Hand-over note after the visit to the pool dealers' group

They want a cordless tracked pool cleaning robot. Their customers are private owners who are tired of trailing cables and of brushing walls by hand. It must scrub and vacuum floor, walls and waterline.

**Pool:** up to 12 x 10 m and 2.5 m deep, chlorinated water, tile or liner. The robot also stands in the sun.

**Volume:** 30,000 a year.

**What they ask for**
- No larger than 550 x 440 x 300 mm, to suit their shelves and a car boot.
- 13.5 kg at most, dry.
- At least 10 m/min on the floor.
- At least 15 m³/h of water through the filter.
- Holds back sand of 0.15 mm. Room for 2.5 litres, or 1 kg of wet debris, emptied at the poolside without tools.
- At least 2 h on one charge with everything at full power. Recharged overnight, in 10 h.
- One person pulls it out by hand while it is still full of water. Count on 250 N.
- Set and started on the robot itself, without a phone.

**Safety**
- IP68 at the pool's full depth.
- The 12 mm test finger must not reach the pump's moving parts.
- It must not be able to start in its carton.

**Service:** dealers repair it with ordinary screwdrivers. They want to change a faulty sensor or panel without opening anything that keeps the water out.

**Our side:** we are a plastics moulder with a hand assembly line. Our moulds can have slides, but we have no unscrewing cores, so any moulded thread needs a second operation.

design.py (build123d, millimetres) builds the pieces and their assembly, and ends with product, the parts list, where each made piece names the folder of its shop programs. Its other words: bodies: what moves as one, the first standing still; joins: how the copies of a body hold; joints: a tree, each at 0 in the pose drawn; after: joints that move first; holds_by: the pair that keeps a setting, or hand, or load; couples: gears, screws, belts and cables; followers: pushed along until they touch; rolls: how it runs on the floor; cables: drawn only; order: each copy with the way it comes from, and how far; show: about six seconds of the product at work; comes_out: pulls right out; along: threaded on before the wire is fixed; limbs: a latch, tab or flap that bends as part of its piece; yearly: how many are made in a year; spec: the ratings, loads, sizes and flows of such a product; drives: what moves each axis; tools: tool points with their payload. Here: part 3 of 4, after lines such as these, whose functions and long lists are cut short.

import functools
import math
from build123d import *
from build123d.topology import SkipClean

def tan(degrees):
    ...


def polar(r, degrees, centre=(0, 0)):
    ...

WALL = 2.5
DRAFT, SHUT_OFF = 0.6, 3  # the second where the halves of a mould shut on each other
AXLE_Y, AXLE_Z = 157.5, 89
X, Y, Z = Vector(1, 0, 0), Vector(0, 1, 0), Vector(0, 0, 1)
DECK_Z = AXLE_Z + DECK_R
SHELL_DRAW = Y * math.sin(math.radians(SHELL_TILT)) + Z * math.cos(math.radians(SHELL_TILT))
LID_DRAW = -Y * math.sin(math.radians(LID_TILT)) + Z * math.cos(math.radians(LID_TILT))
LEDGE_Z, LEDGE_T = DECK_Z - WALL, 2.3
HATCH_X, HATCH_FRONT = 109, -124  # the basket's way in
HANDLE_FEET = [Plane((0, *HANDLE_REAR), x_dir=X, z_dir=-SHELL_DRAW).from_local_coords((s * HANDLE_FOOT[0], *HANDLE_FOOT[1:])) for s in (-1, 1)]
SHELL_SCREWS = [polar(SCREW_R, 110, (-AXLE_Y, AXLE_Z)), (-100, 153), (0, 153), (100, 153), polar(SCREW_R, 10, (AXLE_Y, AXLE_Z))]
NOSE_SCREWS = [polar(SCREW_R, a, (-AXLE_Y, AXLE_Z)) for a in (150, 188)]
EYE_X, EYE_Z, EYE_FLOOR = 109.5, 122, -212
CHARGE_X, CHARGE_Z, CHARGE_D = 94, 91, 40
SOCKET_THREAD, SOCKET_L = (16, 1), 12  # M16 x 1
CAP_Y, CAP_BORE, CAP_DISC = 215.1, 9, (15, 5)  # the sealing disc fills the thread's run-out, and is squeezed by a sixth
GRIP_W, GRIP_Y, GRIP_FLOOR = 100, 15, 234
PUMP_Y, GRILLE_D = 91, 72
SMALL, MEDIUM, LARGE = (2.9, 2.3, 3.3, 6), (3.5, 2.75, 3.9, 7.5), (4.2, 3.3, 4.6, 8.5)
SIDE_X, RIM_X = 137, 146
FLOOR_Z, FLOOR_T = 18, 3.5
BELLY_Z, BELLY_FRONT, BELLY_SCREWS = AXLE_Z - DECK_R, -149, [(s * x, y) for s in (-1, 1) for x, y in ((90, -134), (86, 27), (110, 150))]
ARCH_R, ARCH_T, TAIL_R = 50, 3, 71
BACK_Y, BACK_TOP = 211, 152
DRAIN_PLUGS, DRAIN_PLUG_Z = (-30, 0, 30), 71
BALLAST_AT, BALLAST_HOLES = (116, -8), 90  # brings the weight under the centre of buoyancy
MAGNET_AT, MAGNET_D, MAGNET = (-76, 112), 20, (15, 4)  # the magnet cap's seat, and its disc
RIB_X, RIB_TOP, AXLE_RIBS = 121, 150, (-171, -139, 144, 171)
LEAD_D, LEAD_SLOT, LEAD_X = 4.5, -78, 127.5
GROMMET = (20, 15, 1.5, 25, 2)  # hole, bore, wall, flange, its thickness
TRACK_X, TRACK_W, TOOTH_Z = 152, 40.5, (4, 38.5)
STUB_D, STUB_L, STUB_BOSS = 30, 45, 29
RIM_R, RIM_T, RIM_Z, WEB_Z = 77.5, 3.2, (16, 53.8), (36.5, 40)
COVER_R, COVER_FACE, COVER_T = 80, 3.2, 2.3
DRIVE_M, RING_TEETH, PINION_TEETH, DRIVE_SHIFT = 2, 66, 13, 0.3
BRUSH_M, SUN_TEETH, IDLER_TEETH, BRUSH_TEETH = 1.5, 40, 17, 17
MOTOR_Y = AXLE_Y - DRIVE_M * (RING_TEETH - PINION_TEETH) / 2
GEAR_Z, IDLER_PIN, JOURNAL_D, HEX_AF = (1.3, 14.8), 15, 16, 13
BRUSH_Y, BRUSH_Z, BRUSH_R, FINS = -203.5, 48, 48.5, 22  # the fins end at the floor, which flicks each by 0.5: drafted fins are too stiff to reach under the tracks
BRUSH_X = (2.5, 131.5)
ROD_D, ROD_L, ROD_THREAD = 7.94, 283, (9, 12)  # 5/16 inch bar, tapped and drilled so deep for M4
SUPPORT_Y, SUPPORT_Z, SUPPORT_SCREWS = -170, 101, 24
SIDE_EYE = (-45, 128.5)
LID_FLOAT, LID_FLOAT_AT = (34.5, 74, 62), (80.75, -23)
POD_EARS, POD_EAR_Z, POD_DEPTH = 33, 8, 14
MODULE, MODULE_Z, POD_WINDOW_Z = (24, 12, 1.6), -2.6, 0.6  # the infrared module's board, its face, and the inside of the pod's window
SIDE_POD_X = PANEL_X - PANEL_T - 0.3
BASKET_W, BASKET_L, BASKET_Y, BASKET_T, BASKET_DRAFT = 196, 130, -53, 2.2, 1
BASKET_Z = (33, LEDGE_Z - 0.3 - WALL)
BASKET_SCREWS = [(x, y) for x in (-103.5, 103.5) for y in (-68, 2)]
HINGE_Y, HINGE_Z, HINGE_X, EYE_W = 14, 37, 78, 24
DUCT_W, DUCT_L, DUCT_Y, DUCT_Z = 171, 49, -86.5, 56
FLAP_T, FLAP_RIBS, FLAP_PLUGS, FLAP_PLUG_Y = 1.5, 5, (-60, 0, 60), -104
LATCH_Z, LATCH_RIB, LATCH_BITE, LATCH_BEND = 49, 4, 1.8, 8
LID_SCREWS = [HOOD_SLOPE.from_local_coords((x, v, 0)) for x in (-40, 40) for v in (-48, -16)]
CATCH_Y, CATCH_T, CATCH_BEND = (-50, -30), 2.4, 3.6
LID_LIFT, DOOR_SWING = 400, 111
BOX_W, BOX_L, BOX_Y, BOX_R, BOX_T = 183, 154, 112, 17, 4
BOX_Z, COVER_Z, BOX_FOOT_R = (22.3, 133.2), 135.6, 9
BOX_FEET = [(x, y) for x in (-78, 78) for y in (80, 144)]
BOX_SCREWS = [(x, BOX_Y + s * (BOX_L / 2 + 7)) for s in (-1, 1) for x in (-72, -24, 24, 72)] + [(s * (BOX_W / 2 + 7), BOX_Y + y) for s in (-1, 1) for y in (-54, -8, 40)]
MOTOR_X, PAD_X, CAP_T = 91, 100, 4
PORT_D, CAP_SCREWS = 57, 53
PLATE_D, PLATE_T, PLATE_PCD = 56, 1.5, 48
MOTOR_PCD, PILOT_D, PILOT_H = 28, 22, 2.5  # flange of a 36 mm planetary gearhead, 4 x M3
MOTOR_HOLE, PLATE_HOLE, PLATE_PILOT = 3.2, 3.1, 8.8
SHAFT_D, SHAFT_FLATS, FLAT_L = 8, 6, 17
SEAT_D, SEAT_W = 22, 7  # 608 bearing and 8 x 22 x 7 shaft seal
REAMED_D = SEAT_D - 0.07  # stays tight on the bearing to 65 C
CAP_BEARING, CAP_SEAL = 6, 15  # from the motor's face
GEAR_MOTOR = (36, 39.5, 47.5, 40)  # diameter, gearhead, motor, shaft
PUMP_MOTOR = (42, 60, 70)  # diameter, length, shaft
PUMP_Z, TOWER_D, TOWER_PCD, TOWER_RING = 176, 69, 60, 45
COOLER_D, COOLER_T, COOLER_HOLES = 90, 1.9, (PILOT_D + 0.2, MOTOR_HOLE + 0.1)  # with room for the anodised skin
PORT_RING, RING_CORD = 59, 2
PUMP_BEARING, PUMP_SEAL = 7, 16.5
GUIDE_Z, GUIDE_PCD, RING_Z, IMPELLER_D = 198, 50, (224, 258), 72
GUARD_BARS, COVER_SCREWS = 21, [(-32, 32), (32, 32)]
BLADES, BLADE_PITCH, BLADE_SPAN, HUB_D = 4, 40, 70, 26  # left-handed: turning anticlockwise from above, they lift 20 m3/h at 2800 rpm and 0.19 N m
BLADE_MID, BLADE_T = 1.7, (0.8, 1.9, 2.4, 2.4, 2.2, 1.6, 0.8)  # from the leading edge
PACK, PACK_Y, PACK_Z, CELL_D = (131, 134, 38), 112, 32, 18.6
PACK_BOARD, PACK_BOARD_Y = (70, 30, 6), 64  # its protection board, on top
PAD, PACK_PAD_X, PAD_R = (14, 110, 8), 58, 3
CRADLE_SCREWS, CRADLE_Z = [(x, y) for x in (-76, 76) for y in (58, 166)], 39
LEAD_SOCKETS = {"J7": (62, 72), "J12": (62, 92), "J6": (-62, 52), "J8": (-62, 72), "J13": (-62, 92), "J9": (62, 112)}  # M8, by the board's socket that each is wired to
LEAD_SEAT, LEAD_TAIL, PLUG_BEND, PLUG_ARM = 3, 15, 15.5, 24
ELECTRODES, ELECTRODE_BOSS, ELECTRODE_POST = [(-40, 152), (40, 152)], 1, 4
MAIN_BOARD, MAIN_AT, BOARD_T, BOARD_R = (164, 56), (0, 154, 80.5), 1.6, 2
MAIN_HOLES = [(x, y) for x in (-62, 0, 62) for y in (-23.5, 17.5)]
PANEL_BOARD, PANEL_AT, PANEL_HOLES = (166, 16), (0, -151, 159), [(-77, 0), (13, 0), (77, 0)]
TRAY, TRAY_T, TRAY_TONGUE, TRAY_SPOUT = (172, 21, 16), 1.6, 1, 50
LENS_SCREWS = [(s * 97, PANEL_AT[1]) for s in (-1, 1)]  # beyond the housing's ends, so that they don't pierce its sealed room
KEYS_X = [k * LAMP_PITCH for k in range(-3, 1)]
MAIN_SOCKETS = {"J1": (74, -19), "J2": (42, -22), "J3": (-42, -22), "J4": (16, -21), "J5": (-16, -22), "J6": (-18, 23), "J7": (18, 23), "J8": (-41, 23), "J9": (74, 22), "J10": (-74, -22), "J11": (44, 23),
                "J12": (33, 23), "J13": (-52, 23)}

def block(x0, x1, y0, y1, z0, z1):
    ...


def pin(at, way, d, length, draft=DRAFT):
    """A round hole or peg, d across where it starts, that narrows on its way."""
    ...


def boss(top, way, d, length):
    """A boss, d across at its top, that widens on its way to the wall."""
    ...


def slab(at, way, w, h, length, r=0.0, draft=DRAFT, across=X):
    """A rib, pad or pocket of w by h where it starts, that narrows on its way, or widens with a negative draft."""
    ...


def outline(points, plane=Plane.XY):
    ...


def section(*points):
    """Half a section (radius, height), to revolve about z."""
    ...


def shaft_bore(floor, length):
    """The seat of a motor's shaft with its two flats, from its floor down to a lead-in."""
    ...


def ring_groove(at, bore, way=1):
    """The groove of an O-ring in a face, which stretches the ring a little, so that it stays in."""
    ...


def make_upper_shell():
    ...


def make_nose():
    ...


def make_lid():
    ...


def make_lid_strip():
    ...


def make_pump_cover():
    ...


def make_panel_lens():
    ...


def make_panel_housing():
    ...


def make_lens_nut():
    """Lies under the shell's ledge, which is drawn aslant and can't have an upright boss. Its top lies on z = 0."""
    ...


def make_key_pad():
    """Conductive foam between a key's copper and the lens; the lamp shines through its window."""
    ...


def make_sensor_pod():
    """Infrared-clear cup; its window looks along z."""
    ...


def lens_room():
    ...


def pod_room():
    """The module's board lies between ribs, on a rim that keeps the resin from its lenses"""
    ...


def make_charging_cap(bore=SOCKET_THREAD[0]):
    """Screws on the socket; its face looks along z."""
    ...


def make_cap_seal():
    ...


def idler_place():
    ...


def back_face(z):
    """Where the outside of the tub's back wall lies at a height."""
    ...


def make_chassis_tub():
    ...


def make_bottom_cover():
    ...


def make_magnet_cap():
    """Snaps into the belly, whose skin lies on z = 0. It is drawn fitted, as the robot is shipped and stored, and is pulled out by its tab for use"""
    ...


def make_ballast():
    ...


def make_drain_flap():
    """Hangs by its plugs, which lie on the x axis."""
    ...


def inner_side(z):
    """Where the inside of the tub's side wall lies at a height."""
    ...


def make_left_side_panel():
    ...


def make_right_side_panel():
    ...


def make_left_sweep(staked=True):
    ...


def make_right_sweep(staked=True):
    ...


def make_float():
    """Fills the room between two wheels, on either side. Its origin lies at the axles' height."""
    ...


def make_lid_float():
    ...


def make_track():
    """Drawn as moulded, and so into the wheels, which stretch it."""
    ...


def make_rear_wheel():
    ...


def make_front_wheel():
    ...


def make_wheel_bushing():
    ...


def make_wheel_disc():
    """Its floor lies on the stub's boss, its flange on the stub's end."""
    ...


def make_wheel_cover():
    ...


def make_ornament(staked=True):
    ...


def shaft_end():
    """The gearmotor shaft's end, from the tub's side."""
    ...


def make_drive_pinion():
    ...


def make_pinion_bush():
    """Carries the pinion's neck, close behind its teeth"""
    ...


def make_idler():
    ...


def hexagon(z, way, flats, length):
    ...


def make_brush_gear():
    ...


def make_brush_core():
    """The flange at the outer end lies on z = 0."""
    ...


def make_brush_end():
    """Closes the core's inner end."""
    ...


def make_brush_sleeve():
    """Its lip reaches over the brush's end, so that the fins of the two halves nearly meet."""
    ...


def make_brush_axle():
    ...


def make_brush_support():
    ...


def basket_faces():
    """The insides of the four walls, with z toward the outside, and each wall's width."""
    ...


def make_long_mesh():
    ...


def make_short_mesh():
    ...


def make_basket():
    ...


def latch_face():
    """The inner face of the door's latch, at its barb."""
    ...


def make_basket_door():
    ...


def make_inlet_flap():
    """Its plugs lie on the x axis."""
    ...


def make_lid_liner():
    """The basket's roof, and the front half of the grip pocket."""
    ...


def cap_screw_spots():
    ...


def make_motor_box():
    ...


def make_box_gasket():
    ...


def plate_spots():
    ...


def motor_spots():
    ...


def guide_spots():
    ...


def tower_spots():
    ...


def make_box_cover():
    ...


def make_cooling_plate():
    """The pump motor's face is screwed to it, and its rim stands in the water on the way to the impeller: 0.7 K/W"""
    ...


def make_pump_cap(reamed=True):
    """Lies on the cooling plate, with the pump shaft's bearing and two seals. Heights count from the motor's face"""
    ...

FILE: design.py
def seat(mouth, way, deep, d=SEAT_D + 0.04, draft=0.55):
    """The bore for a shaft seal, with its lead-in."""
    return pin(mouth, way, d, deep, draft).fuse(pin(mouth, way, SEAT_D + 0.8, 1.2, 30))


def bearing_seat(mouth, reamed):
    """Cored 0.6 deeper than it is reamed."""
    cored = seat(mouth, Z, SEAT_W + 0.6, SEAT_D - 0.4)
    return cored.fuse(pin(mouth, Z, REAMED_D, SEAT_W, 0)) if reamed else cored


@functools.cache
def make_drive_cap(reamed=True):
    """Closes a port of the box. Heights count from the gearmotor's face."""
    face, top = PAD_X - MOTOR_X, CAP_SEAL + SEAT_W + 0.6
    with BuildPart() as cap:
        with BuildSketch(Plane.XY.offset(face)):
            Circle(PORT_D / 2 + 5.5)
            with PolarLocations(CAP_SCREWS / math.sqrt(2) - 4, 4, 45):
                SlotCenterToCenter(8, 9.5)
            with Locations(*cap_screw_spots()):
                Circle(MEDIUM[2] / 2, mode=Mode.SUBTRACT)
        extrude(amount=CAP_T - 1)
        add(pin((0, 0, face + CAP_T - 1), Z, PORT_D + 11, 1, 30))
        r = PORT_D / 2  # the pilot, and six crush ribs that centre it
        revolve(section((r - 2.2, face), (r - 2.1, face - 3), (r - 0.9, face - 3), (r - 0.3, face - 2.2), (r - 0.25, face)), Axis.Z)
        add([pin((*polar(r - 0.8, 30 + 60 * k), face), -Z, 1.6, 2.2, 6) for k in range(6)])
        add([boss((0, 0, CAP_BEARING), Z, SEAT_D + 6, face - CAP_BEARING), boss((0, 0, top), -Z, SEAT_D + 6, top - face)])
        add([boss((x, y, PLATE_T), Z, SMALL[3], face - PLATE_T) for x, y in plate_spots()])
        holes = [pin((x, y, PLATE_T), Z, SMALL[1], PLATE_PILOT, 0.5) for x, y in plate_spots()]
        add(holes + [bearing_seat((0, 0, CAP_BEARING), reamed), seat((0, 0, top), -Z, SEAT_W + 0.6), pin((0, 0, face), Z, 15, 10, 0)], mode=Mode.SUBTRACT)
        add(ring_groove((0, 0, face), PORT_RING), mode=Mode.SUBTRACT)
    return cap.part


def make_motor_plate():
    with BuildPart() as plate:
        with BuildSketch():
            Circle(PLATE_D / 2)
            Circle(PILOT_D / 2 + 0.05, mode=Mode.SUBTRACT)
            with Locations(*motor_spots()):
                Circle(MOTOR_HOLE / 2, mode=Mode.SUBTRACT)
            with Locations(*plate_spots()):
                Circle(PLATE_HOLE / 2, mode=Mode.SUBTRACT)
        extrude(amount=PLATE_T)
    return plate.part


def cradle_room():
    return slab((0, PACK_Y, PACK_Z + PACK[2]), -Z, PACK[0] + 1, PACK[1] + 1, PACK_Z + PACK[2] - CRADLE_Z, 0.5, -DRAFT)


def cradle_windows():
    """Ways through the cradle's roof, for the pack's board and leads, and under the gearmotors."""
    roof = PACK_Z + PACK[2]
    return [slab((0, PACK_BOARD_Y, roof), Z, PACK_BOARD[0] + 3, PACK_BOARD[1] + 3, WALL + 1, 2, -2), slab((0, MOTOR_Y, roof), Z, BOX_W, 22, WALL + 1, draft=-2)]


@functools.cache
def make_battery_cradle():
    top = PACK_Z + PACK[2] + WALL
    board = [(MAIN_AT[0] + x, MAIN_AT[1] + y, MAIN_AT[2]) for x, y in MAIN_HOLES]
    with BuildPart() as cradle:
        add(slab((0, PACK_Y, top), -Z, PACK[0] + 5.6, PACK[1] + 5.6, top - CRADLE_Z, 3, -DRAFT))
        with BuildSketch(Plane.XY.offset(CRADLE_Z)):
            with Locations(*[(x - math.copysign(6, x), y) for x, y in CRADLE_SCREWS]):
                SlotCenterToCenter(12, 11)
            with Locations(*CRADLE_SCREWS):
                Circle(MEDIUM[2] / 2, mode=Mode.SUBTRACT)
        extrude(amount=WALL)
        for x, y in CRADLE_SCREWS:  # two gussets on each ear
            s = math.copysign(1, x)
            gusset = outline([(x - s * 9, CRADLE_Z + 1), (x, CRADLE_Z + 1), (x, CRADLE_Z + WALL), (x - s * 9, CRADLE_Z + 13)], Plane.XZ.offset(-y - 6))
            add([Solid.extrude(gusset, -Y * 12) & slab((x, y + t * 4.5, CRADLE_Z), Z, 30, 1.7, 14) for t in (-1, 1)])
        add(cradle_room(), mode=Mode.SUBTRACT)
        add([boss(p, -Z, SMALL[3], MAIN_AT[2] - top) for p in board])
        add([pin(p, -Z, SMALL[1], 9, 0.5) for p in board], mode=Mode.SUBTRACT)
        add(cradle_windows(), mode=Mode.SUBTRACT)
    return cradle.part


def make_battery_pad():
    """One lies under each side of the pack, where the floor hardly bows."""
    with BuildPart() as pad:
        with BuildSketch():
            RectangleRounded(*PAD[:2], PAD_R)
        extrude(amount=PAD[2])
    return pad.part


def circuit_board(size, holes):
    with BuildPart() as board:
        with BuildSketch():
            RectangleRounded(*size, BOARD_R)
            with Locations(*holes):
                Circle(1.6, mode=Mode.SUBTRACT)
        extrude(amount=BOARD_T)
    return board.part


def make_main_board():
    return circuit_board(MAIN_BOARD, MAIN_HOLES)


def make_panel_board():
    return circuit_board(PANEL_BOARD, PANEL_HOLES)


# ---------------------------------------------------------------- Pump

@functools.cache
def make_flow_guide():
    axis, (low, top), bore = Vector(0, PUMP_Y, 0), RING_Z, IMPELLER_D + 2
    with BuildPart() as guide:
        with BuildSketch(Plane.XY.offset(GUIDE_Z)):  # foot, on the tower
            with Locations((0, PUMP_Y)):
                Circle(GUIDE_PCD / 2 + 5)
                Circle(SEAT_D / 2 + 3.5, mode=Mode.SUBTRACT)
                with Locations(*guide_spots()):
                    Circle(MEDIUM[2] / 2, mode=Mode.SUBTRACT)
        extrude(amount=WALL)
        # Three vanes carry the ring; the bars between them keep fingers off the impeller
        for k in range(GUARD_BARS):
            reach, thick = (6, 3.2) if k % (GUARD_BARS // 3) == 0 else (0.5, 2.4)
            vane = section((27.5 - reach, GUIDE_Z + 1), (29.5, GUIDE_Z + 1), (bore / 2 + 2, low), (bore / 2 + 2, low + 2), (bore / 2 - reach, low + 2))
            vane = Solid.extrude(vane.moved(Pos(0, -3, 0)), Y * 6) & slab((30, 0, GUIDE_Z), Z, 40, thick, 40)
            add(vane.moved(Location(axis) * Rot(0, 0, 360 * k / GUARD_BARS)))
        ring = section((bore / 2 + 1.4, low), (bore / 2 + 3.2, low), (bore / 2 + 3.2, low + 2), (bore / 2 + 2.5, top - 0.6), (bore / 2 + 1.9, top), (bore / 2 + 0.3, top), (bore / 2, low + 2))
        revolve(ring.moved(Location(axis)), Axis(axis, Z))
        # Two arms for the pump cover's screws
        with BuildSketch(Plane.XY.offset(low - 1)):
            for x, y in COVER_SCREWS:
                end = (x * 0.56, PUMP_Y + (y - PUMP_Y) * 0.56)
                SlotCenterPoint(((x + end[0]) / 2, (y + end[1]) / 2), end, 12)
            with Locations((0, PUMP_Y)):
                Circle(bore / 2 + 1.4, mode=Mode.SUBTRACT)
        extrude(amount=3)
        add([boss((x, y, GRIP_FLOOR - WALL), -Z, MEDIUM[3], 8) for x, y in COVER_SCREWS])
        add([pin((x, y, GRIP_FLOOR - WALL), -Z, MEDIUM[1], 10, 0.5) for x, y in COVER_SCREWS], mode=Mode.SUBTRACT)
    return guide.part


def blade(r0, r1, under=0):
    """A blade between two radii, thinned toward both edges; or what lies so far under its middle, spreading downward."""
    sections, lean = [], under * tan(SHUT_OFF)
    for k, thick in enumerate(BLADE_T):
        t = k / (len(BLADE_T) - 1)
        a, aside = BLADE_SPAN * t, lean * (1 - 2 * t)
        low, high = (-under, 0) if under else (-thick / 2, thick / 2)
        corners = Wire.make_polygon([(r0, aside, low), (r1 + lean, aside, low), (r1, 0, high), (r0, 0, high)])
        sections.append(corners.moved(Location((0, 0, BLADE_MID + BLADE_PITCH * a / 360), (0, 0, -a))))
    return Solid.make_loft(sections)


@functools.cache
def make_impeller():
    """Its bore's floor, on the shaft's end, lies at z = FLAT_L - 2."""
    deep = FLAT_L - 2
    with BuildPart() as impeller:
        revolve(section((2.2, deep), (2.2, deep + WALL), (HUB_D / 2 - 3, deep + WALL), (HUB_D / 2 - 0.2, deep), (HUB_D / 2, 0), (HUB_D / 2 - 2.2, 0), (HUB_D / 2 - 2.6, deep - 1), (6.9, deep - 1), (6.7, 0), (2.2, 0)), Axis.Z)
        under = blade(HUB_D / 2 - 1.2, HUB_D, 16) & pin((0, 0, 0), Z, HUB_D + 0.1, deep, -DRAFT)  # under a blade the hub is drafted the other way
        add([part.moved(Rot(0, 0, 360 * k / BLADES)) for k in range(BLADES) for part in (blade(HUB_D / 2 - 1.5, IMPELLER_D / 2), under)])
        add(shaft_bore(deep, deep), mode=Mode.SUBTRACT)
    return impeller.part


# ---------------------------------------------------------------- Bought parts

def cross_recess(top, d):
    return [slab((0, 0, top), -Z, w, h, d * 0.5, draft=10) for w, h in ((d * 1.1, d * 0.3), (d * 0.3, d * 1.1))]


@functools.cache
def tapping_screw(d, length):
    with BuildPart() as screw:
        revolve(section((0, -length), (0.1 * d, -length), (d / 2, 0.8 * d - length), (d / 2, 0), (0.95 * d, 0), (0.95 * d, 0.48 * d), (0.62 * d, 0.83 * d), (0, 0.83 * d)), Axis.Z)
        add(cross_recess(0.83 * d, d), mode=Mode.SUBTRACT)
    return screw.part


@functools.cache
def pan_screw(d, length):
    with BuildPart() as screw:
        revolve(section((0, -length), (0.4 * d, -length), (d / 2, 0.1 * d - length), (d / 2, 0), (d, 0), (d, 0.45 * d), (0.65 * d, 0.775 * d), (0, 0.775 * d)), Axis.Z)
        add(cross_recess(0.775 * d, d), mode=Mode.SUBTRACT)
    return screw.part


def make_motor_screw():
    with BuildPart() as screw:
        revolve(section((0, -6), (1.5, -6), (1.5, 0), (2.75, 0), (2.75, 3), (0, 3)), Axis.Z)
        add(hexagon(3, -Z, 2.5, 1.6), mode=Mode.SUBTRACT)
    return screw.part


def ring(bore, outside, thick):
    with BuildPart() as washer:
        revolve(section((bore / 2, 0), (outside / 2, 0), (outside / 2, thick), (bore / 2, thick)), Axis.Z)
    return washer.part


def grommet(bore, outside, long):
    with BuildPart() as part:
        revolve(section((bore / 2, 0), (outside / 2, 0), (outside / 2, long - 1.5), (outside / 2 - 0.6, long), (bore / 2, long)), Axis.Z)
    return part.part


def nut(d, flats, thick):
    with BuildPart() as part:
        with BuildSketch():
            RegularPolygon(flats / 2, 6, major_radius=False)
            Circle(d / 2, mode=Mode.SUBTRACT)
        extrude(amount=thick)
    return part.part


def o_ring(bore, cord):
    with BuildPart() as part:
        Torus((bore + cord) / 2, cord / 2)
    return part.part


def make_shaft_seal():
    """8 x 22 x 7; the side with the spring faces the water, toward z."""
    with BuildPart() as seal:
        revolve(section((10.5, 0), (11, 0.7), (11, 6.3), (10.5, 7), (9.3, 7), (9, 2), (6.1, 2), (5.8, 3), (6.8, 4.2), (6.8, 5.2), (6.1, 6.6), (5.6, 6.6), (4, 5.1), (4, 4.9), (5.4, 2), (5.5, 0)), Axis.Z)
    return seal.part


def motor_face(d):
    """Pilot, tapped holes and shaft bore on the front of a motor."""
    add(pin((0, 0, 0), Z, PILOT_D, PILOT_H, 0))
    add([pin((x, y, 0), -Z, 3, 7, 0) for x, y in motor_spots()] + [pin((0, 0, PILOT_H), -Z, SHAFT_D + 0.1, PILOT_H + 20.1, 0)], mode=Mode.SUBTRACT)


def make_gearmotor():
    d, head, can, _ = GEAR_MOTOR
    with BuildPart() as motor:
        revolve(section((0, 0), (d / 2, 0), (d / 2, -8), (d / 2 - 0.4, -8.3), (d / 2, -8.6), (d / 2, -head), (d / 2 - 0.6, -head), (d / 2 - 0.6, 9 - head - can), (d / 2 - 1.5, 9 - head - can), (d / 2 - 1.5, 1 - head - can), (d / 2 - 2.5, -head - can), (0, -head - can)), Axis.Z)
        motor_face(d)
    return motor.part


def make_pump_motor():
    d, long, _ = PUMP_MOTOR
    with BuildPart() as motor:
        revolve(section((0, 0), (d / 2, 0), (d / 2, -9), (d / 2 - 0.5, -9), (d / 2 - 0.5, 12 - long), (d / 2, 12 - long), (d / 2, 1 - long), (d / 2 - 1, -long), (0, -long)), Axis.Z)
        motor_face(d)
    return motor.part


def motor_shaft(length):
    with BuildPart() as shaft:
        revolve(section((0, -20), (SHAFT_D / 2, -20), (SHAFT_D / 2, length - 1.2), (SHAFT_D / 2 - 0.7, length), (2, length), (2, length - 10), (0, length - 10)), Axis.Z)
        add([block(s * SHAFT_FLATS / 2, s * SHAFT_D, -SHAFT_D, SHAFT_D, length - FLAT_L + 1, length) for s in (-1, 1)], mode=Mode.SUBTRACT)
    return shaft.part


def make_battery():
    """28 cells in a shrink sleeve: seven across, two deep, two high, with the protection board on top."""
    with BuildPart() as pack:
        with BuildSketch(Plane.XZ):
            with Locations((0, PACK[2] / 2)):
                RectangleRounded(PACK[0], PACK[2], CELL_D / 2)
                with GridLocations((PACK[0] - CELL_D) / 6, PACK[2] + 8, 6, 2):
                    Circle(5.5, mode=Mode.SUBTRACT)
        extrude(amount=PACK[1] / 2, both=True)
        add(cushion(*PACK_BOARD[:2], PACK_BOARD[2] + 2, 1.5).moved(Pos(0, PACK_BOARD_Y - PACK_Y, PACK[2] - 2)))
    return pack.part


def make_lead_socket():
    """M8, fitted from the front; the flange's O-ring lies on z = 0."""
    with BuildPart() as socket:
        revolve(section((0, -LEAD_TAIL), (2, -LEAD_TAIL), (2, -12), (5, -12), (5, 0), (6.5, 0), (6.5, 2.6), (6.1, 3), (4, 3), (4, -4), (2.7, -4), (2.7, 2.5), (0, 2.5)), Axis.Z)
    return socket.part


def make_lead_plug():
    """M8, angled; drawn as it sits in its socket, with the lead toward x."""
    with BuildPart() as plug:
        revolve(section((2.8, -3.1), (3.25, -3.1), (3.25, 7.6), (6.25, 7.6), (6.25, PLUG_BEND + 4.5), (4.5, PLUG_BEND + 6.25), (0, PLUG_BEND + 6.25), (0, 3.5), (2.8, 3.5)), Axis.Z)
        add([pin((0, 0, PLUG_BEND), X, 12, PLUG_ARM - 10, 0), pin((PLUG_ARM - 10, 0, PLUG_BEND), X, 10.9, 10, 0)])
        add(pin((PLUG_ARM, 0, PLUG_BEND), -X, 5, 12, 0), mode=Mode.SUBTRACT)
    return plug.part


def make_plug_ring():
    with BuildPart() as collar:
        revolve(section((3.35, -3.5), (3.6, -3.5), (4, -3.1), (4, 3), (5, 3), (5, 7.5), (3.35, 7.5)), Axis.Z)
    return collar.part


def make_side_grommet():
    """Blind; its skin is pierced for the lead. The wall's inside lies on z = 0."""
    hole, bore, wall, flange, lip = GROMMET
    half = [(hole / 2, 0), (flange / 2, 0), (flange / 2, -lip / 2), (flange / 2 - 1, -lip), (bore / 2, -lip), (bore / 2, 0.35), (LEAD_D / 2, 0.35)]
    with BuildPart() as part:
        revolve(section(*half, *[(r, wall - z) for r, z in half[::-1]]), Axis.Z)
    return part.part


def make_door_pin():
    """Its ridges aren't drawn"""
    with BuildPart() as part:
        revolve(section((0, -12), (1.15, -12), (1.5, -11.1), (1.5, 0), (2.6, 0), (2.2, 0.9), (1.2, 1.6), (0, 1.8)), Axis.Z)
    return part.part


def make_lock_nut():
    with BuildPart() as part:
        add(nut(4, 7, 3.2))
        revolve(section((2, 3.2), (3.3, 3.2), (2.8, 5), (2, 5)), Axis.Z)
    return part.part


def make_charging_socket():
    """The flange's seal lies on z = 0, behind the wall."""
    with BuildPart() as socket:
        revolve(section((0, -10), (7, -10), (7, -2.5), (10, -2.5), (10, 0), (8, 0), (8, SOCKET_L), (5.5, SOCKET_L), (5.5, 3), (0, 3)), Axis.Z)
        add([pin((s * 3, 0, 3), Z, 2, 7, 0) for s in (-1, 1)])
    return socket.part


def make_magnet():
    with BuildPart() as disc:
        Cylinder(MAGNET[0] / 2, MAGNET[1], align=(Align.CENTER, Align.CENTER, Align.MIN))
    return disc.part


def make_infrared_module():
    with BuildPart() as module:
        add([slab((0, 0, MODULE_Z), -Z, *MODULE, draft=0), block(-7, 7, -3, 3, -POD_DEPTH, MODULE_Z)])
        add([pin((s * 6, 0, MODULE_Z), Z, 6, 3, 0) for s in (-1, 1)])  # sender and receiver
    return module.part


def make_potting():
    with BuildPart() as resin:
        add(pod_room())
        add([lens_room(), make_infrared_module()], mode=Mode.SUBTRACT)
    return resin.part


def make_brush_bush():
    with BuildPart() as bush:
        revolve(section((8.02, -4), (8.7, -4), (9, -3.5), (9, 0), (12, 0), (12, 1), (8.02, 1)), Axis.Z)
    return bush.part


def make_ring_terminal():
    with BuildPart() as lug:
        add([ring(4.3, 8, 0.75), block(-1.65, 1.65, 3, 8, 0, 0.75), pin((0, 7, 1.65), Y, 4.3, 10, 0)])
    return lug.part


def cushion(w, l, h, r):
    with BuildPart() as part:
        Box(w, l, h, align=(Align.CENTER, Align.CENTER, Align.MIN))
        fillet(part.edges().group_by(Axis.Z)[-1], r)
    return part.part


# ---------------------------------------------------------------- Where the pieces sit

SIDES = (1, -1)  # left, right
IDLER = idler_place()


def aimed(at, way, across=None):
    return Plane(at, x_dir=across, z_dir=way).location


def sideways(s, y, z, height=0.0, turn=90):
    """On the side s, so far out from the tub, looking outward; x points turn degrees up from aft."""
    return aimed((s * (SIDE_X + height), y, z), X * s, (0, *polar(1, turn)))


def meshing(centre, turn, teeth, other, other_teeth):
    """The angle at which a gear meshes with its neighbour."""
    toward = math.degrees(math.atan2(other[1] - centre[1], other[0] - centre[0]))
    return toward + 180 + ((toward - turn) * teeth / 360 + 0.5) * 360 / other_teeth


IDLER_TURN = meshing((-AXLE_Y, AXLE_Z), 90, SUN_TEETH, IDLER, IDLER_TEETH)
BRUSH_TURN = {s: meshing(IDLER, IDLER_TURN, IDLER_TEETH, (BRUSH_Y, BRUSH_Z), BRUSH_TEETH) + teeth * 360 / BRUSH_TEETH for s, teeth in ((1, 11), (-1, 7))}
WHEELS = [sideways(s, y, AXLE_Z) for s in SIDES for y in (-AXLE_Y, AXLE_Y)]
BRUSHES = [aimed((s * BRUSH_X[1], BRUSH_Y, BRUSH_Z), -X * s, (0, *polar(1, BRUSH_TURN[s]))) for s in SIDES]
DRIVES = [sideways(s, MOTOR_Y, AXLE_Z, MOTOR_X - SIDE_X) for s in SIDES]
PUMP = Pos(0, PUMP_Y, PUMP_Z)
MOTORS = [*DRIVES, PUMP]
BEARINGS = [*[m * Pos(0, 0, CAP_BEARING) for m in DRIVES], PUMP * Pos(0, 0, PUMP_BEARING)]
IMPELLER = PUMP * Pos(0, 0, PUMP_MOTOR[2] - FLAT_L + 2)
PODS = [aimed((s * EYE_X, EYE_FLOOR + WALL, EYE_Z), -Y, X) for s in SIDES] + [aimed((s * SIDE_POD_X, *SIDE_EYE), X * s, Y) for s in SIDES]
COVER_TOP = COVER_Z + BOX_T
*LEADS, POWER_LEAD = [aimed((x, y, COVER_Z + LEAD_SEAT), Z, (x, 0, 0)) for x, y in LEAD_SOCKETS.values()]
SOCKET = aimed((CHARGE_X, 2 * (BACK_Y - 1.7) - back_face(CHARGE_Z - 8), CHARGE_Z), Y, X)
UNDER = Rot(180, 0, 0)
POD_SCREWS = [p * Pos(0, t * POD_EARS / 2, -POD_EAR_Z) * (Pos(0, 0, -2) * UNDER if p in PODS[:2] else Pos()) for p in PODS for t in SIDES]  # from behind in the nose, from outside on the tub
PACK_TOP, REED_AT = PACK_Z + PACK[2], (MAGNET_AT[0], MAGNET_AT[1] - 8, BOX_Z[0] + BOX_T)

if __name__ == "__main__":
    track, bushing, disc, wheel_cover, ornament = make_track(), make_wheel_bushing(), make_wheel_disc(), make_wheel_cover(), make_ornament()
    pod, module, potting, foam, ballast, plate = make_sensor_pod(), make_infrared_module(), make_potting(), make_float(), make_ballast(), make_motor_plate()
    gearmotor, drive_shaft, seal, motor_screw, brush_end = make_gearmotor(), motor_shaft(GEAR_MOTOR[3]), make_shaft_seal(), make_motor_screw(), make_brush_end()
    small, medium, large = tapping_screw(2.9, 9.5), tapping_screw(3.5, 13), tapping_screw(4.2, 16)
    washer, walls = ring(4.3, 12, 1), basket_faces()
    assembly = Compound(children=[
        make_chassis_tub(),  # Chassis tub-1
        Pos() * make_upper_shell(),  # Upper shell-1
        Pos() * make_nose(),  # Nose-1
        Pos() * make_pump_cover(),  # Pump cover-1
        *[aimed((s * (RIM_X + 2.43), y, z), X * s) * medium for s in SIDES for y, z in SHELL_SCREWS],  # Shell screw
        *[aimed(p - SHELL_DRAW * ARCH_T, -SHELL_DRAW) * large for p in HANDLE_FEET],  # Handle screw
        *[aimed((s * (RIM_X + 2.43), y, z), X * s) * medium for s in SIDES for y, z in NOSE_SCREWS],  # Nose screw
        *[Pos(x, y, GRIP_FLOOR) * tapping_screw(3.5, 9.5) for x, y in COVER_SCREWS],  # Pump cover screw
        Pos() * make_bottom_cover(),  # Bottom cover-1
        *[Pos(x, y, FLOOR_Z - WALL) * UNDER * medium for x, y in BELLY_SCREWS],  # Bottom screw
        Pos(*MAGNET_AT, BELLY_Z) * make_magnet_cap(),  # Magnet cap-1
        Pos(*MAGNET_AT, BELLY_Z + 0.5) * make_magnet(),  # Magnet-1
        *[Pos(s * BALLAST_AT[0], BALLAST_AT[1], FLOOR_Z + FLOOR_T) * ballast for s in SIDES],  # Ballast
        *[Pos(s * BALLAST_AT[0], BALLAST_AT[1] + t * BALLAST_HOLES / 2, FLOOR_Z) * UNDER * pan_screw(4, 10) for s in SIDES for t in SIDES],  # Ballast screw
        aimed((0, back_face(DRAIN_PLUG_Z), DRAIN_PLUG_Z), Y + Z * tan(0.5), -X) * make_drain_flap(),  # Drain flap-1
        SOCKET * make_charging_socket(),  # Charging socket-1
        aimed((CHARGE_X, back_face(CHARGE_Z - 8), CHARGE_Z), Y, X) * nut(16, 19, 3),  # Socket nut-1
        aimed((CHARGE_X, CAP_Y, CHARGE_Z), Y, -X) * make_charging_cap(),  # Charging cap-1
        aimed((CHARGE_X, CAP_Y + CAP_BORE, CHARGE_Z), -Y) * make_cap_seal(),  # Cap seal-1
        make_panel_lens(),  # Panel lens-1
        *[Pos(*p, LEDGE_Z - LEDGE_T) * make_lens_nut() for p in LENS_SCREWS],  # Lens nut
        *[Pos(*p, DECK_Z) * medium for p in LENS_SCREWS],  # Lens screw
        Pos(0, PANEL_AT[1], LEDGE_Z) * make_panel_housing(),  # Panel housing-1
        Pos(PANEL_AT) * make_panel_board(),  # Panel board-1
        *[Pos(x, PANEL_AT[1] + y, PANEL_AT[2] + BOARD_T) * small for x, y in PANEL_HOLES],  # Panel screw
        *[Pos(PANEL_AT) * Pos(x, 0, BOARD_T) * make_key_pad() for x in KEYS_X],  # Key pad
        Pos(TRAY_SPOUT, PANEL_AT[1], LEDGE_Z - TRAY[2] - 7) * grommet(LEAD_D, 9.5, 7),  # Cable seal-1
        *[p * pod for p in PODS],  # Sensor pod
        *[p * module for p in PODS],  # Infrared module
        *[p * potting for p in PODS],  # Potting
        *[p * small for p in POD_SCREWS],  # Pod screw
        Pos() * make_left_side_panel(),  # Left side panel-1
        make_right_side_panel(),  # Right side panel-1
        make_left_sweep(),  # Left sweep-1
        make_right_sweep(),  # Right sweep-1
        *[aimed((s * (RIM_X + 0.2), 0, AXLE_Z), X * s, Y * s) * foam for s in SIDES],  # Float
        *[aimed((s * inner_side(SIDE_EYE[1]), *SIDE_EYE), X * s) * make_side_grommet() for s in SIDES],  # Side grommet
        *[aimed((s * TRACK_X, 0, AXLE_Z), X * s, Y * s) * track for s in SIDES],  # Track
        *[w * make_front_wheel() for w in WHEELS[::2]],  # Front wheel
        *[w * make_rear_wheel() for w in WHEELS[1::2]],  # Rear wheel
        *[w * bushing for w in WHEELS],  # Wheel bushing
        *[w * Pos(0, 0, STUB_BOSS) * disc for w in WHEELS],  # Wheel disc
        *[w * Pos(0, 0, STUB_BOSS + WALL) * large for w in WHEELS],  # Wheel screw
        *[w * Pos(0, 0, RIM_Z[1]) * wheel_cover for w in WHEELS],  # Wheel cover
        *[w * Pos(0, 0, RIM_Z[1] + COVER_FACE) * ornament for w in WHEELS],  # Ornament
        *[sideways(s, MOTOR_Y, AXLE_Z, 0, 0) * make_drive_pinion() for s in SIDES],  # Drive pinion
        *[sideways(s, MOTOR_Y, AXLE_Z) * make_pinion_bush() for s in SIDES],  # Pinion bush
        *[*[sideways(s, MOTOR_Y, AXLE_Z, shaft_end() + 3) * pan_screw(4, 10) for s in SIDES], IMPELLER * Pos(0, 0, FLAT_L - 2 + WALL) * pan_screw(4, 10)],  # Shaft screw
        *[sideways(s, *IDLER, GEAR_Z[0], IDLER_TURN) * make_idler() for s in SIDES],  # Idler
        *[sideways(s, *IDLER, GEAR_Z[1] + 0.3) * ring(4.3, 20, 1) for s in SIDES],  # Idler washer
        *[sideways(s, *IDLER, GEAR_Z[1] + 1.3) * medium for s in SIDES],  # Idler screw
        *[sideways(s, BRUSH_Y, BRUSH_Z, 0, BRUSH_TURN[s]) * make_brush_gear() for s in SIDES],  # Brush gear
        *[sideways(s, BRUSH_Y, BRUSH_Z) * make_brush_bush() for s in SIDES],  # Brush bush
        *[b * make_brush_core() for b in BRUSHES],  # Brush core
        *[b * make_brush_sleeve() for b in BRUSHES],  # Brush sleeve
        *[b * Pos(0, 0, BRUSH_X[1] - BRUSH_X[0]) * UNDER * brush_end for b in BRUSHES],  # Brush end
        aimed((0, BRUSH_Y, BRUSH_Z), X) * make_brush_axle(),  # Brush axle-1
        *[aimed((s * ROD_L / 2, BRUSH_Y, BRUSH_Z), X * s) * washer for s in SIDES],  # Axle washer

        *[aimed((s * (ROD_L / 2 + 1), BRUSH_Y, BRUSH_Z), X * s) * pan_screw(4, 8) for s in SIDES],  # Axle screw
        make_brush_support(),  # Brush support-1
        *[Pos(s * SUPPORT_SCREWS / 2, SUPPORT_Y, SUPPORT_Z + WALL) * medium for s in SIDES],  # Support screw
        Pos() * make_motor_box(),  # Motor box-1
        *[Pos(x, y, FLOOR_Z) * UNDER * medium for x, y in BOX_FEET],  # Foot screw
        Pos(0, BOX_Y, (BOX_Z[1] + COVER_Z) / 2) * make_box_gasket(),  # Box gasket-1
        Pos() * make_box_cover(),  # Box cover-1
        *[Pos(x, y, COVER_TOP) * medium for x, y in BOX_SCREWS],  # Box screw
        *[Pos(s * PACK_PAD_X, PACK_Y, BOX_Z[0] + BOX_T) * make_battery_pad() for s in SIDES],  # Battery pad
        Pos(0, PACK_Y, PACK_Z) * make_battery(),  # Battery-1
        Pos() * make_battery_cradle(),  # Battery cradle-1
        *[Pos(x, y, CRADLE_Z + WALL) * medium for x, y in CRADLE_SCREWS],  # Cradle screw
        Pos(MAIN_AT) * make_main_board(),  # Main board-1
        *[Pos(MAIN_AT) * Pos(x, y, BOARD_T) * small for x, y in MAIN_HOLES],  # Board screw
        Pos(-53, 64, PACK_TOP + WALL) * cushion(26, 36, 7, 3),  # Desiccant-1
        Pos(REED_AT) * cushion(9, 23, 6, 1),  # Reed switch-1
        *[m * gearmotor for m in DRIVES],  # Gearmotor
        *[sideways(s, MOTOR_Y, AXLE_Z, MOTOR_X - SIDE_X, 0) * drive_shaft for s in SIDES],  # Gearmotor shaft
        PUMP * make_pump_motor(),  # Pump motor-1
        PUMP * motor_shaft(PUMP_MOTOR[2]),  # Pump shaft-1
        *[m * plate for m in DRIVES],  # Motor plate
        PUMP * make_cooling_plate(),  # Cooling plate-1
        *[m * Pos(x, y, t) * motor_screw for m, t in zip(MOTORS, (PLATE_T, PLATE_T, COOLER_T)) for x, y in motor_spots()],  # Motor screw
        *[m * Pos(x, y) * UNDER * small for m in DRIVES for x, y in plate_spots()],  # Plate screw
        PUMP * make_pump_cap(),  # Pump cap-1
        *[PUMP * Pos(0, 0, z) * o_ring(TOWER_RING, RING_CORD) for z in (-0.75, COOLER_T + 0.75)],  # Tower seal
        *[PUMP * Pos(x, y, COOLER_T + CAP_T) * medium for x, y in tower_spots()],  # Tower screw
        *[m * make_drive_cap() for m in DRIVES],  # Drive cap
        *[m * Pos(0, 0, PAD_X - MOTOR_X + 0.75) * o_ring(PORT_RING, RING_CORD) for m in DRIVES],  # Port seal
        *[m * Pos(x, y, PAD_X - MOTOR_X + CAP_T - 1) * medium for m in DRIVES for x, y in cap_screw_spots()],  # Port screw
        *[b * ring(12.6, SEAT_D, SEAT_W) for b in BEARINGS],  # Bearing outer ring
        *[b * ring(SHAFT_D, 12.5, SEAT_W) for b in BEARINGS],  # Bearing inner ring
        *[*[m * Pos(0, 0, CAP_SEAL) * seal for m in DRIVES], *[PUMP * Pos(0, 0, PUMP_SEAL + k * SEAT_W) * seal for k in range(2)]],  # Shaft seal
        *[g * make_lead_socket() for g in LEADS],  # Lead socket
        *[g * Pos(0, 0, -LEAD_SEAT - 2.5) * nut(10, 12, 2.5) for g in LEADS],  # Lead socket nut
        *[g * make_lead_plug() for g in LEADS],  # Lead plug
        *[g * make_plug_ring() for g in LEADS],  # Plug ring
        POWER_LEAD * make_lead_socket(),  # Power socket-1
        POWER_LEAD * Pos(0, 0, -LEAD_SEAT - 2.5) * nut(10, 12, 2.5),  # Power socket nut-1
        POWER_LEAD * make_lead_plug(),  # Power plug-1
        POWER_LEAD * make_plug_ring(),  # Power plug ring-1
        *[Pos(x, y, COVER_TOP + ELECTRODE_POST) * pan_screw(4, 16) for x, y in ELECTRODES],  # Water electrode
        *[Pos(x, y, COVER_TOP + ELECTRODE_POST - 0.4) * o_ring(4, 1) for x, y in ELECTRODES],  # Electrode seal
        *[Pos(x, y, COVER_Z - ELECTRODE_BOSS) * Rot(0, 180, 0) * make_ring_terminal() for x, y in ELECTRODES],  # Ring terminal
        *[Pos(x, y, COVER_Z - ELECTRODE_BOSS - 0.75) * UNDER * make_lock_nut() for x, y in ELECTRODES],  # Electrode nut
        Pos() * make_flow_guide(),  # Flow guide-1
        *[Pos(x, PUMP_Y + y, GUIDE_Z + WALL) * medium for x, y in guide_spots()],  # Guide screw
        IMPELLER * make_impeller(),  # Impeller-1
        Pos() * make_lid(),  # Lid-1
        make_lid_strip(),  # Lid strip-1
        Pos() * make_lid_liner(),  # Lid liner-1
        *[Pos(s * LID_FLOAT_AT[0], LID_FLOAT_AT[1], BASKET_Z[1] + WALL) * make_lid_float() for s in SIDES],  # Lid float
        *[aimed(p - LID_DRAW * WALL, -LID_DRAW) * large for p in LID_SCREWS],  # Lid screw
        Pos() * make_basket(),  # Basket-1
        *[face.location * make_long_mesh() for face, _ in walls[:2]],  # Long mesh
        *[face.location * make_short_mesh() for face, _ in walls[2:]],  # Short mesh
        *[Pos(x, y, BASKET_Z[1] - BASKET_T) * UNDER * medium for x, y in BASKET_SCREWS],  # Basket screw
        Pos() * make_basket_door(),  # Basket door-1
        *[aimed((s * (HINGE_X + 6.3), HINGE_Y, HINGE_Z), X * s) * make_door_pin() for s in SIDES],  # Door pin
        Pos(0, FLAP_PLUG_Y, DUCT_Z) * make_inlet_flap(),  # Inlet flap-1
    ])


def copies(name, *numbers):
    return [f"{name}-{n}" for n in numbers]


def run(name, first, last):
    return copies(name, *range(first, last + 1))


def made(name, material, finish, **more):
    return {name: {"folder": name.lower().replace(" ", "_"), "material": material, "finish": finish, **more}}


def bought(names, what, finish, **more):
    return {name: {"bought": what, "finish": finish, **more} for name in names.split(", ")}


def tapped(d, pitch, start, end, male=False):
    return {"male": male, "d": d, "pitch": pitch, "from": list(start), "to": list(end)}


def connector(socket, socket_is, plug, collar, plug_is):
    """An M8 socket with its nut, and the plug with its ring."""
    return {**bought(socket, socket_is, "stainless steel", grams=6.3, threads=[tapped(10, 0.75, (0, 0, 0), (0, 0, -12), True), tapped(8, 1, (0, 0, 3), (0, 0, -4))], **A4),
            **bought(f"{socket} nut", socket_is, "stainless steel", grams=1, threads=[tapped(10, 0.75, (0, 0, 0), (0, 0, 2.5))], **A4),
            **bought(plug, plug_is, BLACK, material="PA6-GF30", grams=3.3),
            **bought(collar, plug_is, "stainless steel", grams=2.7, threads=[tapped(8, 1, (0, 0, 3), (0, 0, -3.5), True)], **A4)}


def put(names, way=None, travel=30, **more):
    return {"put": [names] if isinstance(names, str) else names, **({"from": list(way), "travel": travel} if way is not None else {}), **more}


def group(name, *steps):
    return {"group": name, "steps": list(steps)}


def cable(d, finish, *points):
    return {"d": d, "finish": finish, "through": [["frame", list(at), list(way)] for at, way in points]}


def hinge(name, y, z, s):
    return {"name": name, "type": "hinge", "on": "frame", "moves": name, "at": [s * TRACK_X, y, z], "axis": [1, 0, 0]}


def motor_steps(n, case, shaft, plate, way):
    """A motor with its plate."""
    return [put([case, shaft]), put(plate, way, 80), put(run("Motor screw", 4 * n - 3, 4 * n), way)]


def pod_steps(n, back, way):
    return [group(f"pod {n}", put(f"Sensor pod-{n}"), put(f"Infrared module-{n}", back), put(f"Potting-{n}", in_place="poured")), put(f"@pod {n}", way), put(copies("Pod screw", 2 * n - 1, 2 * n), way)]


def socket_at(name):
    x, y = MAIN_SOCKETS[name]
    return MAIN_AT[0] + x, MAIN_AT[1] + y, MAIN_AT[2] + BOARD_T + 5


def slack(x, z, r, s):
    """A turn of spare lead over the main board, which lets the box's cover be held 110 up while it is plugged in."""
    return [((x + s * r * math.cos(t), MAIN_AT[1] + r * math.sin(t), z - t * 0.7), (-s * math.sin(t), math.cos(t), 0)) for t in (k * math.pi / 2 for k in range(5))]


def inner_lead(name, *way):
    """From an M8 socket in the box's cover to the main board."""
    return cable(3, "grey rubber", ((*LEAD_SOCKETS[name], COVER_Z + LEAD_SEAT - LEAD_TAIL), -Z), *way, (socket_at(name), -Z))


def outer_lead(name, *way):
    """From the plug in that socket, through the wet room."""
    x, y = LEAD_SOCKETS[name]
    return cable(LEAD_D, "black rubber", ((x + math.copysign(PLUG_ARM, x), y, COVER_Z + LEAD_SEAT + PLUG_BEND), (math.copysign(1, x), 0, 0)), *way)


def in_slot(s, layer):
    return (s * LEAD_X, LEAD_SLOT, RIB_TOP - (2.1 - layer) * LEAD_D), -Y


BLACK, BLUE, GREY, WHITE = "#151515 plastic", "#1fa6c4 plastic", "#3a3c3f plastic", "#ecebe4 plastic"
HANDS = [(1, "left", 1), (2, "right", -1)]  # number, name, side
DRIVE_RATIO = RING_TEETH / PINION_TEETH
MOTOR_THREADS = [tapped(3, 0.5, (*p, 0), (*p, -7)) for p in motor_spots()]
GEARMOTOR = "brushless planetary gear motor 36 mm, 24 V 20 W, 30:1, 110 rpm, 1 N m, Hall sensors, long stainless shaft"
PUMP_NAME = "brushless motor 42 mm, 24 V 60 W, 2800 rpm, 0.2 N m, Hall sensors, stainless shaft"
LEAD_SOCKET = "sealed panel socket M8 A, 4 pins, front mount, stainless, with O-ring and leads, 30 V 3 A, IP68"
LEAD_PLUG = "sealed cable plug M8 A, 4 pins, angled, stainless ring, 30 V 3 A, IP68"
POWER_SOCKET, POWER_PLUG = [name.replace("4 pins", "3 pins") for name in (LEAD_SOCKET, LEAD_PLUG)]  # the charging lead's: they mate with none of the others
SOCKET_NAME = "sealed charging socket M16 x 1 with moulded-on lead, 2 pins, 30 V 3 A, IP68"
A4 = {"material": "stainless steel 316"}

product = {
    "name": "Cordless tracked pool cleaning robot",
    "yearly": 30000,
    "pieces": {
        **made("Chassis tub", "ABS", BLACK), **made("Bottom cover", "ABS", BLACK), **made("Upper shell", "ASA", BLACK), **made("Nose", "ASA", BLACK), **made("Pump cover", "ASA", BLACK),
        **made("Lid", "ASA", BLACK), **made("Lid strip", "ASA", BLUE), **made("Lid liner", "ABS", BLACK),
        **made("Panel lens", "PC", BLACK), **made("Lens nut", "ASA", BLACK), **made("Panel housing", "PC", BLACK), **made("Sensor pod", "PC", "#241a1c plastic"),
        **made("Charging cap", "ASA", BLACK, threads=[tapped(*SOCKET_THREAD, (0, 0, 0), (0, 0, CAP_BORE))]), **made("Cap seal", "rubber EPDM", "black rubber"),
        **made("Magnet cap", "silicone", "black rubber"),
        **made("Key pad", "foam", "grey foam"),  # a conductive, nickel-plated grade
        **made("Left side panel", "ASA", BLACK), **made("Right side panel", "ASA", BLACK),
        **made("Left sweep", "ASA", BLUE, set=True), **made("Right sweep", "ASA", BLUE, set=True), **made("Ornament", "ASA", BLUE, set=True),
        **made("Float", "foam", "white foam"), **made("Lid float", "foam", "white foam"),  # closed cells; the robot weighs about 0.3 kg under water
        **made("Ballast", "stainless steel 316", "stainless steel"), **made("Drain flap", "silicone", "black rubber"),
        **made("Track", "TPU", "#1c1c1c rubber"), **made("Front wheel", "acetal (POM)", BLACK), **made("Rear wheel", "acetal (POM)", BLACK),
        **made("Wheel bushing", "HDPE", WHITE), **made("Pinion bush", "HDPE", WHITE), **made("Wheel disc", "PP", GREY), **made("Wheel cover", "ASA", BLACK),
        **made("Drive pinion", "acetal (POM)", WHITE), **made("Idler", "acetal (POM)", WHITE), **made("Brush gear", "acetal (POM)", BLACK),
        **made("Brush core", "PP", BLACK), **made("Brush end", "PP", BLACK), **made("Brush support", "acetal (POM)", BLACK),
        **made("Brush sleeve", "PVC", "#1c1c1c rubber"),  # a soft, plasticised grade
        **made("Brush axle", "stainless steel 316", "stainless steel"),
        **made("Basket", "PP", WHITE), **made("Basket door", "PP", WHITE), **made("Inlet flap", "silicone", "black rubber"),
        **made("Long mesh", "fabric", "light grey fabric"), **made("Short mesh", "fabric", "light grey fabric"),  # polyester, 100 micron
        **made("Motor box", "PC-ABS", GREY), **made("Box cover", "PC-ABS", GREY), **made("Drive cap", "PC-ABS", GREY), **made("Box gasket", "silicone", "#c8502a rubber"),
        **made("Motor plate", "stainless steel 304", "stainless steel"), **made("Battery cradle", "PC-ABS V0", GREY), **made("Battery pad", "foam", "black foam"),
        **made("Pump cap", "PC-ABS", GREY), **made("Cooling plate", "aluminium 5052-H32", "dark grey anodised aluminium"),
        **made("Main board", "FR4", "green"), **made("Panel board", "FR4", "green"), **made("Flow guide", "PP-GF30", BLACK), **made("Impeller", "PP-GF30", BLACK),
        **bought("Shell screw, Nose screw, Bottom screw, Idler screw, Support screw, Foot screw, Box screw, Cradle screw, Guide screw, Basket screw, Port screw, Tower screw, Lens screw", "TAPPING 3.5x13", "stainless steel", **A4),
        **bought("Pump cover screw", "TAPPING 3.5x9.5", "stainless steel", **A4),
        **bought("Pod screw, Board screw, Plate screw, Panel screw", "TAPPING 2.9x9.5", "stainless steel", **A4),
        **bought("Wheel screw, Lid screw, Handle screw", "TAPPING 4.2x16", "stainless steel", **A4),
        # Ballast, shaft, axle and motor screws come with a locking patch on the thread
        **bought("Ballast screw, Shaft screw", "ISO7045 M4x10", "stainless steel", **A4),
        **bought("Water electrode", "ISO7045 M4x16", "titanium", material="titanium grade 2"),
        **bought("Axle screw", "ISO7045 M4x8", "stainless steel", **A4),
        **bought("Motor screw", "ISO4762 M3x6", "stainless steel", **A4),
        **bought("Electrode nut", "ISO10511 M4", "stainless steel", **A4),
        **bought("Door pin", "grooved pin 3 x 12, round head, A4, ISO 8746", "stainless steel", grams=0.8, **A4),
        **bought("Idler washer", "mudguard washer 4.3 x 20 x 1, A4", "stainless steel", grams=2.4, **A4),
        **bought("Axle washer", "large washer ISO 7093 M4, A4", "stainless steel", grams=0.8, **A4),
        **bought("Bearing outer ring, Bearing inner ring", "BEARING 608", "steel"),
        **bought("Port seal", "ORING 59x2", "black rubber", material="rubber EPDM"),
        **bought("Tower seal", "ORING 45x2", "black rubber", material="rubber EPDM"),
        **bought("Electrode seal", "ORING 4x1", "black rubber", material="rubber EPDM"),
        **bought("Shaft seal", "rotary shaft seal 8 x 22 x 7, type A, FKM, with a spring of stainless steel 316, greased", "#5a3524 rubber", material="rubber FKM", grams=5),
        **bought("Brush bush", "flanged plain bush 16 x 18 x 5, flange 24, for use under water", WHITE, material="HDPE", grams=0.5),
        **bought("Cable seal", "cable sealing grommet 4.5 x 9.5 x 7", "black rubber", material="rubber EPDM", grams=0.4),
        **bought("Side grommet", "membrane grommet for a 20 mm hole in a 1.5 mm wall, pierced for a 4.5 mm lead", "black rubber", material="rubber EPDM", grams=1.7),
        **connector("Lead socket", LEAD_SOCKET, "Lead plug", "Plug ring", LEAD_PLUG), **connector("Power socket", POWER_SOCKET, "Power plug", "Power plug ring", POWER_PLUG),
        **bought("Charging socket", SOCKET_NAME, BLACK, material="PA6-GF30", grams=9, threads=[tapped(*SOCKET_THREAD, (0, 0, 0), (0, 0, SOCKET_L), True)]),
        **bought("Socket nut", "panel nut M16 x 1, nylon", BLACK, material="PA6-GF30", grams=1, threads=[tapped(*SOCKET_THREAD, (0, 0, 0), (0, 0, 3))]),
        **bought("Gearmotor", GEARMOTOR, "steel", material="steel", grams=440, threads=MOTOR_THREADS),
        **bought("Gearmotor shaft", GEARMOTOR, "stainless steel", grams=22, threads=[tapped(4, 0.7, (0, 0, GEAR_MOTOR[3]), (0, 0, GEAR_MOTOR[3] - 10))], **A4),
        **bought("Pump motor", PUMP_NAME, "blackened steel", material="steel", grams=450, threads=MOTOR_THREADS),
        **bought("Pump shaft", PUMP_NAME, "stainless steel", grams=34, threads=[tapped(4, 0.7, (0, 0, PUMP_MOTOR[2]), (0, 0, PUMP_MOTOR[2] - 10))], **A4),
        **bought("Battery", "lithium-ion battery pack 7S4P 18650, 25.2 V 10.4 Ah, with protection board and thermistor", "#2a62b8 plastic", material="lithium-ion cells", grams=1480),
        **bought("Infrared module", "infrared distance sensor module 5 V 0.1 W", "green", material="FR4", grams=3),
        **bought("Potting", "polyurethane potting resin", BLACK, material="resin", grams=4),
        **bought("Reed switch", "encapsulated reed switch, 30 V 0.5 A", BLACK, material="ABS", grams=3),
        **bought("Magnet", "ferrite disc magnet 15 x 4", "dark grey", material="ferrite", grams=3.5),
        **bought("Ring terminal", "insulated ring terminal M4, tinned, 21 long", "tin", material="copper", grams=0.7),
        **bought("Desiccant", "silica gel sachet 5 g", "white", material="paper", grams=5),
    },
    "bodies": {
        "frame": ["Chassis tub-1"],
        **{f"{hand} front wheel": [f"Front wheel-{n}", f"Wheel cover-{2 * n - 1}", f"Ornament-{2 * n - 1}"] for n, hand, s in HANDS},
        **{f"{hand} track": [f"Rear wheel-{n}", f"Wheel cover-{2 * n}", f"Ornament-{2 * n}"] for n, hand, s in HANDS},
        **{f"{hand} pinion": [f"{name}-{n}" for name in ("Drive pinion", "Gearmotor shaft", "Shaft screw", "Bearing inner ring")] for n, hand, s in HANDS},
        **{f"{hand} idler": [f"Idler-{n}"] for n, hand, s in HANDS},
        **{f"{hand} brush": [f"Brush {name}-{n}" for name in ("gear", "core", "sleeve", "end")] for n, hand, s in HANDS},
        "impeller": ["Impeller-1", "Pump shaft-1", "Shaft screw-3", "Bearing inner ring-3"],
        "lid": ["Lid-1", "Lid strip-1", "Lid liner-1", "Basket-1", *run("Lid screw", 1, 4), *run("Basket screw", 1, 4), *run("Long mesh", 1, 2), *run("Short mesh", 1, 2), *run("Door pin", 1, 2), *run("Lid float", 1, 2)],
        "door": ["Basket door-1", "Inlet flap-1"],
        "charging cap": ["Charging cap-1", "Cap seal-1"],
    },
    "joins": [
        # The welds are ultrasonic; their energy directors aren't drawn
        ["Lid strip-1", "Lid-1", "weld"], ["Panel housing-1", "Panel lens-1", "glue"], *[[piece, "Upper shell-1", "glue"] for piece in run("Lens nut", 1, 2)], ["Cable seal-1", "Panel housing-1", "press"],
        *[[pad, "Panel board-1", "glue"] for pad in run("Key pad", 1, len(KEYS_X))], ["Magnet cap-1", "Bottom cover-1", "snap"], ["Magnet-1", "Magnet cap-1", "snap"],
        ["Left sweep-1", "Left side panel-1", "stake"], ["Right sweep-1", "Right side panel-1", "stake"],
        ["Float-1", "Left side panel-1", "press"], ["Float-2", "Right side panel-1", "press"], ["Left side panel-1", "Chassis tub-1", "snap"], ["Right side panel-1", "Chassis tub-1", "snap"],
        ["Drain flap-1", "Chassis tub-1", "snap"], ["Inlet flap-1", "Basket door-1", "snap"], ["Cap seal-1", "Charging cap-1", "glue"],
        ["Desiccant-1", "Battery cradle-1", "glue"], ["Reed switch-1", "Motor box-1", "glue"], ["Battery pad-1", "Motor box-1", "glue"], ["Battery pad-2", "Motor box-1", "glue"],
        *[[f"Ornament-{n}", f"Wheel cover-{n}", "stake"] for n in range(1, 5)],
        *[[f"Wheel cover-{2 * n - k}", f"{name} wheel-{n}", "snap"] for n in (1, 2) for k, name in enumerate(("Rear", "Front"))],
        *[[f"Potting-{n}", f"{name}-{n}", "glue"] for n in range(1, 5) for name in ("Sensor pod", "Infrared module")],
        *[[f"{name} mesh-{n}", "Basket-1", "overmould"] for name in ("Long", "Short") for n in (1, 2)],
        *[j for n in (1, 2) for j in (
            [f"Lid float-{n}", "Lid liner-1", "glue"], [f"Side grommet-{n}", "Chassis tub-1", "snap"], [f"Pinion bush-{n}", "Chassis tub-1", "press"],
            [f"Door pin-{n}", "Basket-1", "press"], [f"Brush bush-{n}", "Chassis tub-1", "press"], [f"Brush sleeve-{n}", f"Brush core-{n}", "press"], [f"Brush end-{n}", f"Brush core-{n}", "weld"],
            [f"Bearing outer ring-{n}", f"Drive cap-{n}", "press"], [f"Bearing inner ring-{n}", f"Gearmotor shaft-{n}", "press"], [f"Shaft seal-{n}", f"Drive cap-{n}", "press"], [f"Shaft seal-{n + 2}", "Pump cap-1", "press"])],
        ["Bearing outer ring-3", "Pump cap-1", "press"], ["Bearing inner ring-3", "Pump shaft-1", "press"],  # the inner rings are a light push fit
    ],
    "joints": [
        *[j for n, hand, s in HANDS for j in (
            hinge(f"{hand} track", AXLE_Y, AXLE_Z, s), hinge(f"{hand} front wheel", -AXLE_Y, AXLE_Z, s), hinge(f"{hand} pinion", MOTOR_Y, AXLE_Z, s),
            hinge(f"{hand} idler", *IDLER, s), hinge(f"{hand} brush", BRUSH_Y, BRUSH_Z, s))],
        {"name": "impeller", "type": "hinge", "on": "frame", "moves": "impeller", "at": [0, PUMP_Y, PUMP_Z], "axis": [0, 0, 1]},
        {"name": "lid", "type": "slide", "on": "frame", "moves": "lid", "at": [0, BASKET_Y, DECK_Z], "axis": [0, 0, 1], "range": [0, LID_LIFT], "comes_out": True, "holds_by": ["left catch", "Upper shell-1"]},
        {"name": "door", "type": "hinge", "on": "lid", "moves": "door", "at": [0, HINGE_Y, HINGE_Z], "axis": [1, 0, 0], "range": [0, DOOR_SWING], "holds_by": ["door latch", "Basket-1"], "after": {"lid": LID_LIFT, "door latch": LATCH_BEND}},
        {"name": "charging cap", "type": "screw", "on": "frame", "moves": "charging cap", "at": [CHARGE_X, BACK_Y, CHARGE_Z], "axis": [0, 1, 0], "pitch": 1, "range": [0, 1800], "comes_out": True},  # its tether isn't drawn
    ],
    "limbs": [
        *[{"name": f"{hand} catch", "of": "Lid liner-1", "box": [[s * (HATCH_X - 1) - 3, CATCH_Y[0] + 1, BASKET_Z[1] - 6], [s * (HATCH_X - 1) + 3, CATCH_Y[1], LEDGE_Z + 1]],
           "at": [s * (HATCH_X - 1.5), CATCH_Y[1], LEDGE_Z], "axis": [0, 0, -s], "range": [0, CATCH_BEND]} for n, hand, s in HANDS],
        {"name": "door latch", "of": "Basket door-1", "box": [[-10, latch_face() - 4, BASKET_Z[0] + 0.5], [10, latch_face() + 2.5, LATCH_Z + 14]], "at": [0, latch_face() - 1, BASKET_Z[0] + 0.5], "axis": [1, 0, 0], "range": [0, LATCH_BEND]},
        {"name": "inlet flap", "of": "Inlet flap-1", "box": [[-DUCT_W / 2, 5, -0.1], [DUCT_W / 2, DUCT_L, FLAP_T + FLAP_RIBS + 0.1]], "at": [0, FLAP_PLUG_Y + 5, DUCT_Z + FLAP_T], "axis": [1, 0, 0], "range": [0, 60]},
    ],
    "followers": [{"joint": f"{hand} catch", "between": [f"{hand} catch", "Upper shell-1"], "toward": -1} for n, hand, s in HANDS],
    "couples": [c for n, hand, s in HANDS for c in (
        {"follows": f"{hand} pinion", "drive": f"{hand} track", "ratio": DRIVE_RATIO, "between": [f"Drive pinion-{n}", f"Rear wheel-{n}"]},
        {"follows": f"{hand} front wheel", "drive": f"{hand} track", "between": [f"Front wheel-{n}", f"Rear wheel-{n}"], "belt": f"Track-{n}"},
        {"follows": f"{hand} idler", "drive": f"{hand} front wheel", "ratio": -SUN_TEETH / IDLER_TEETH, "between": [f"Idler-{n}", f"Front wheel-{n}"]},
        {"follows": f"{hand} brush", "drive": f"{hand} idler", "ratio": -IDLER_TEETH / BRUSH_TEETH, "between": [f"Brush gear-{n}", f"Idler-{n}"]})],
    "drives": [
        *[{"joint": f"{hand} track", "by": [f"Gearmotor-{n}", f"Gearmotor shaft-{n}"], "rated": 4, "peak": 9, "speed": 129} for n, hand, s in HANDS],
        {"joint": "impeller", "by": ["Pump motor-1", "Pump shaft-1"], "rated": 0.2, "peak": 0.35, "speed": 16800},
    ],
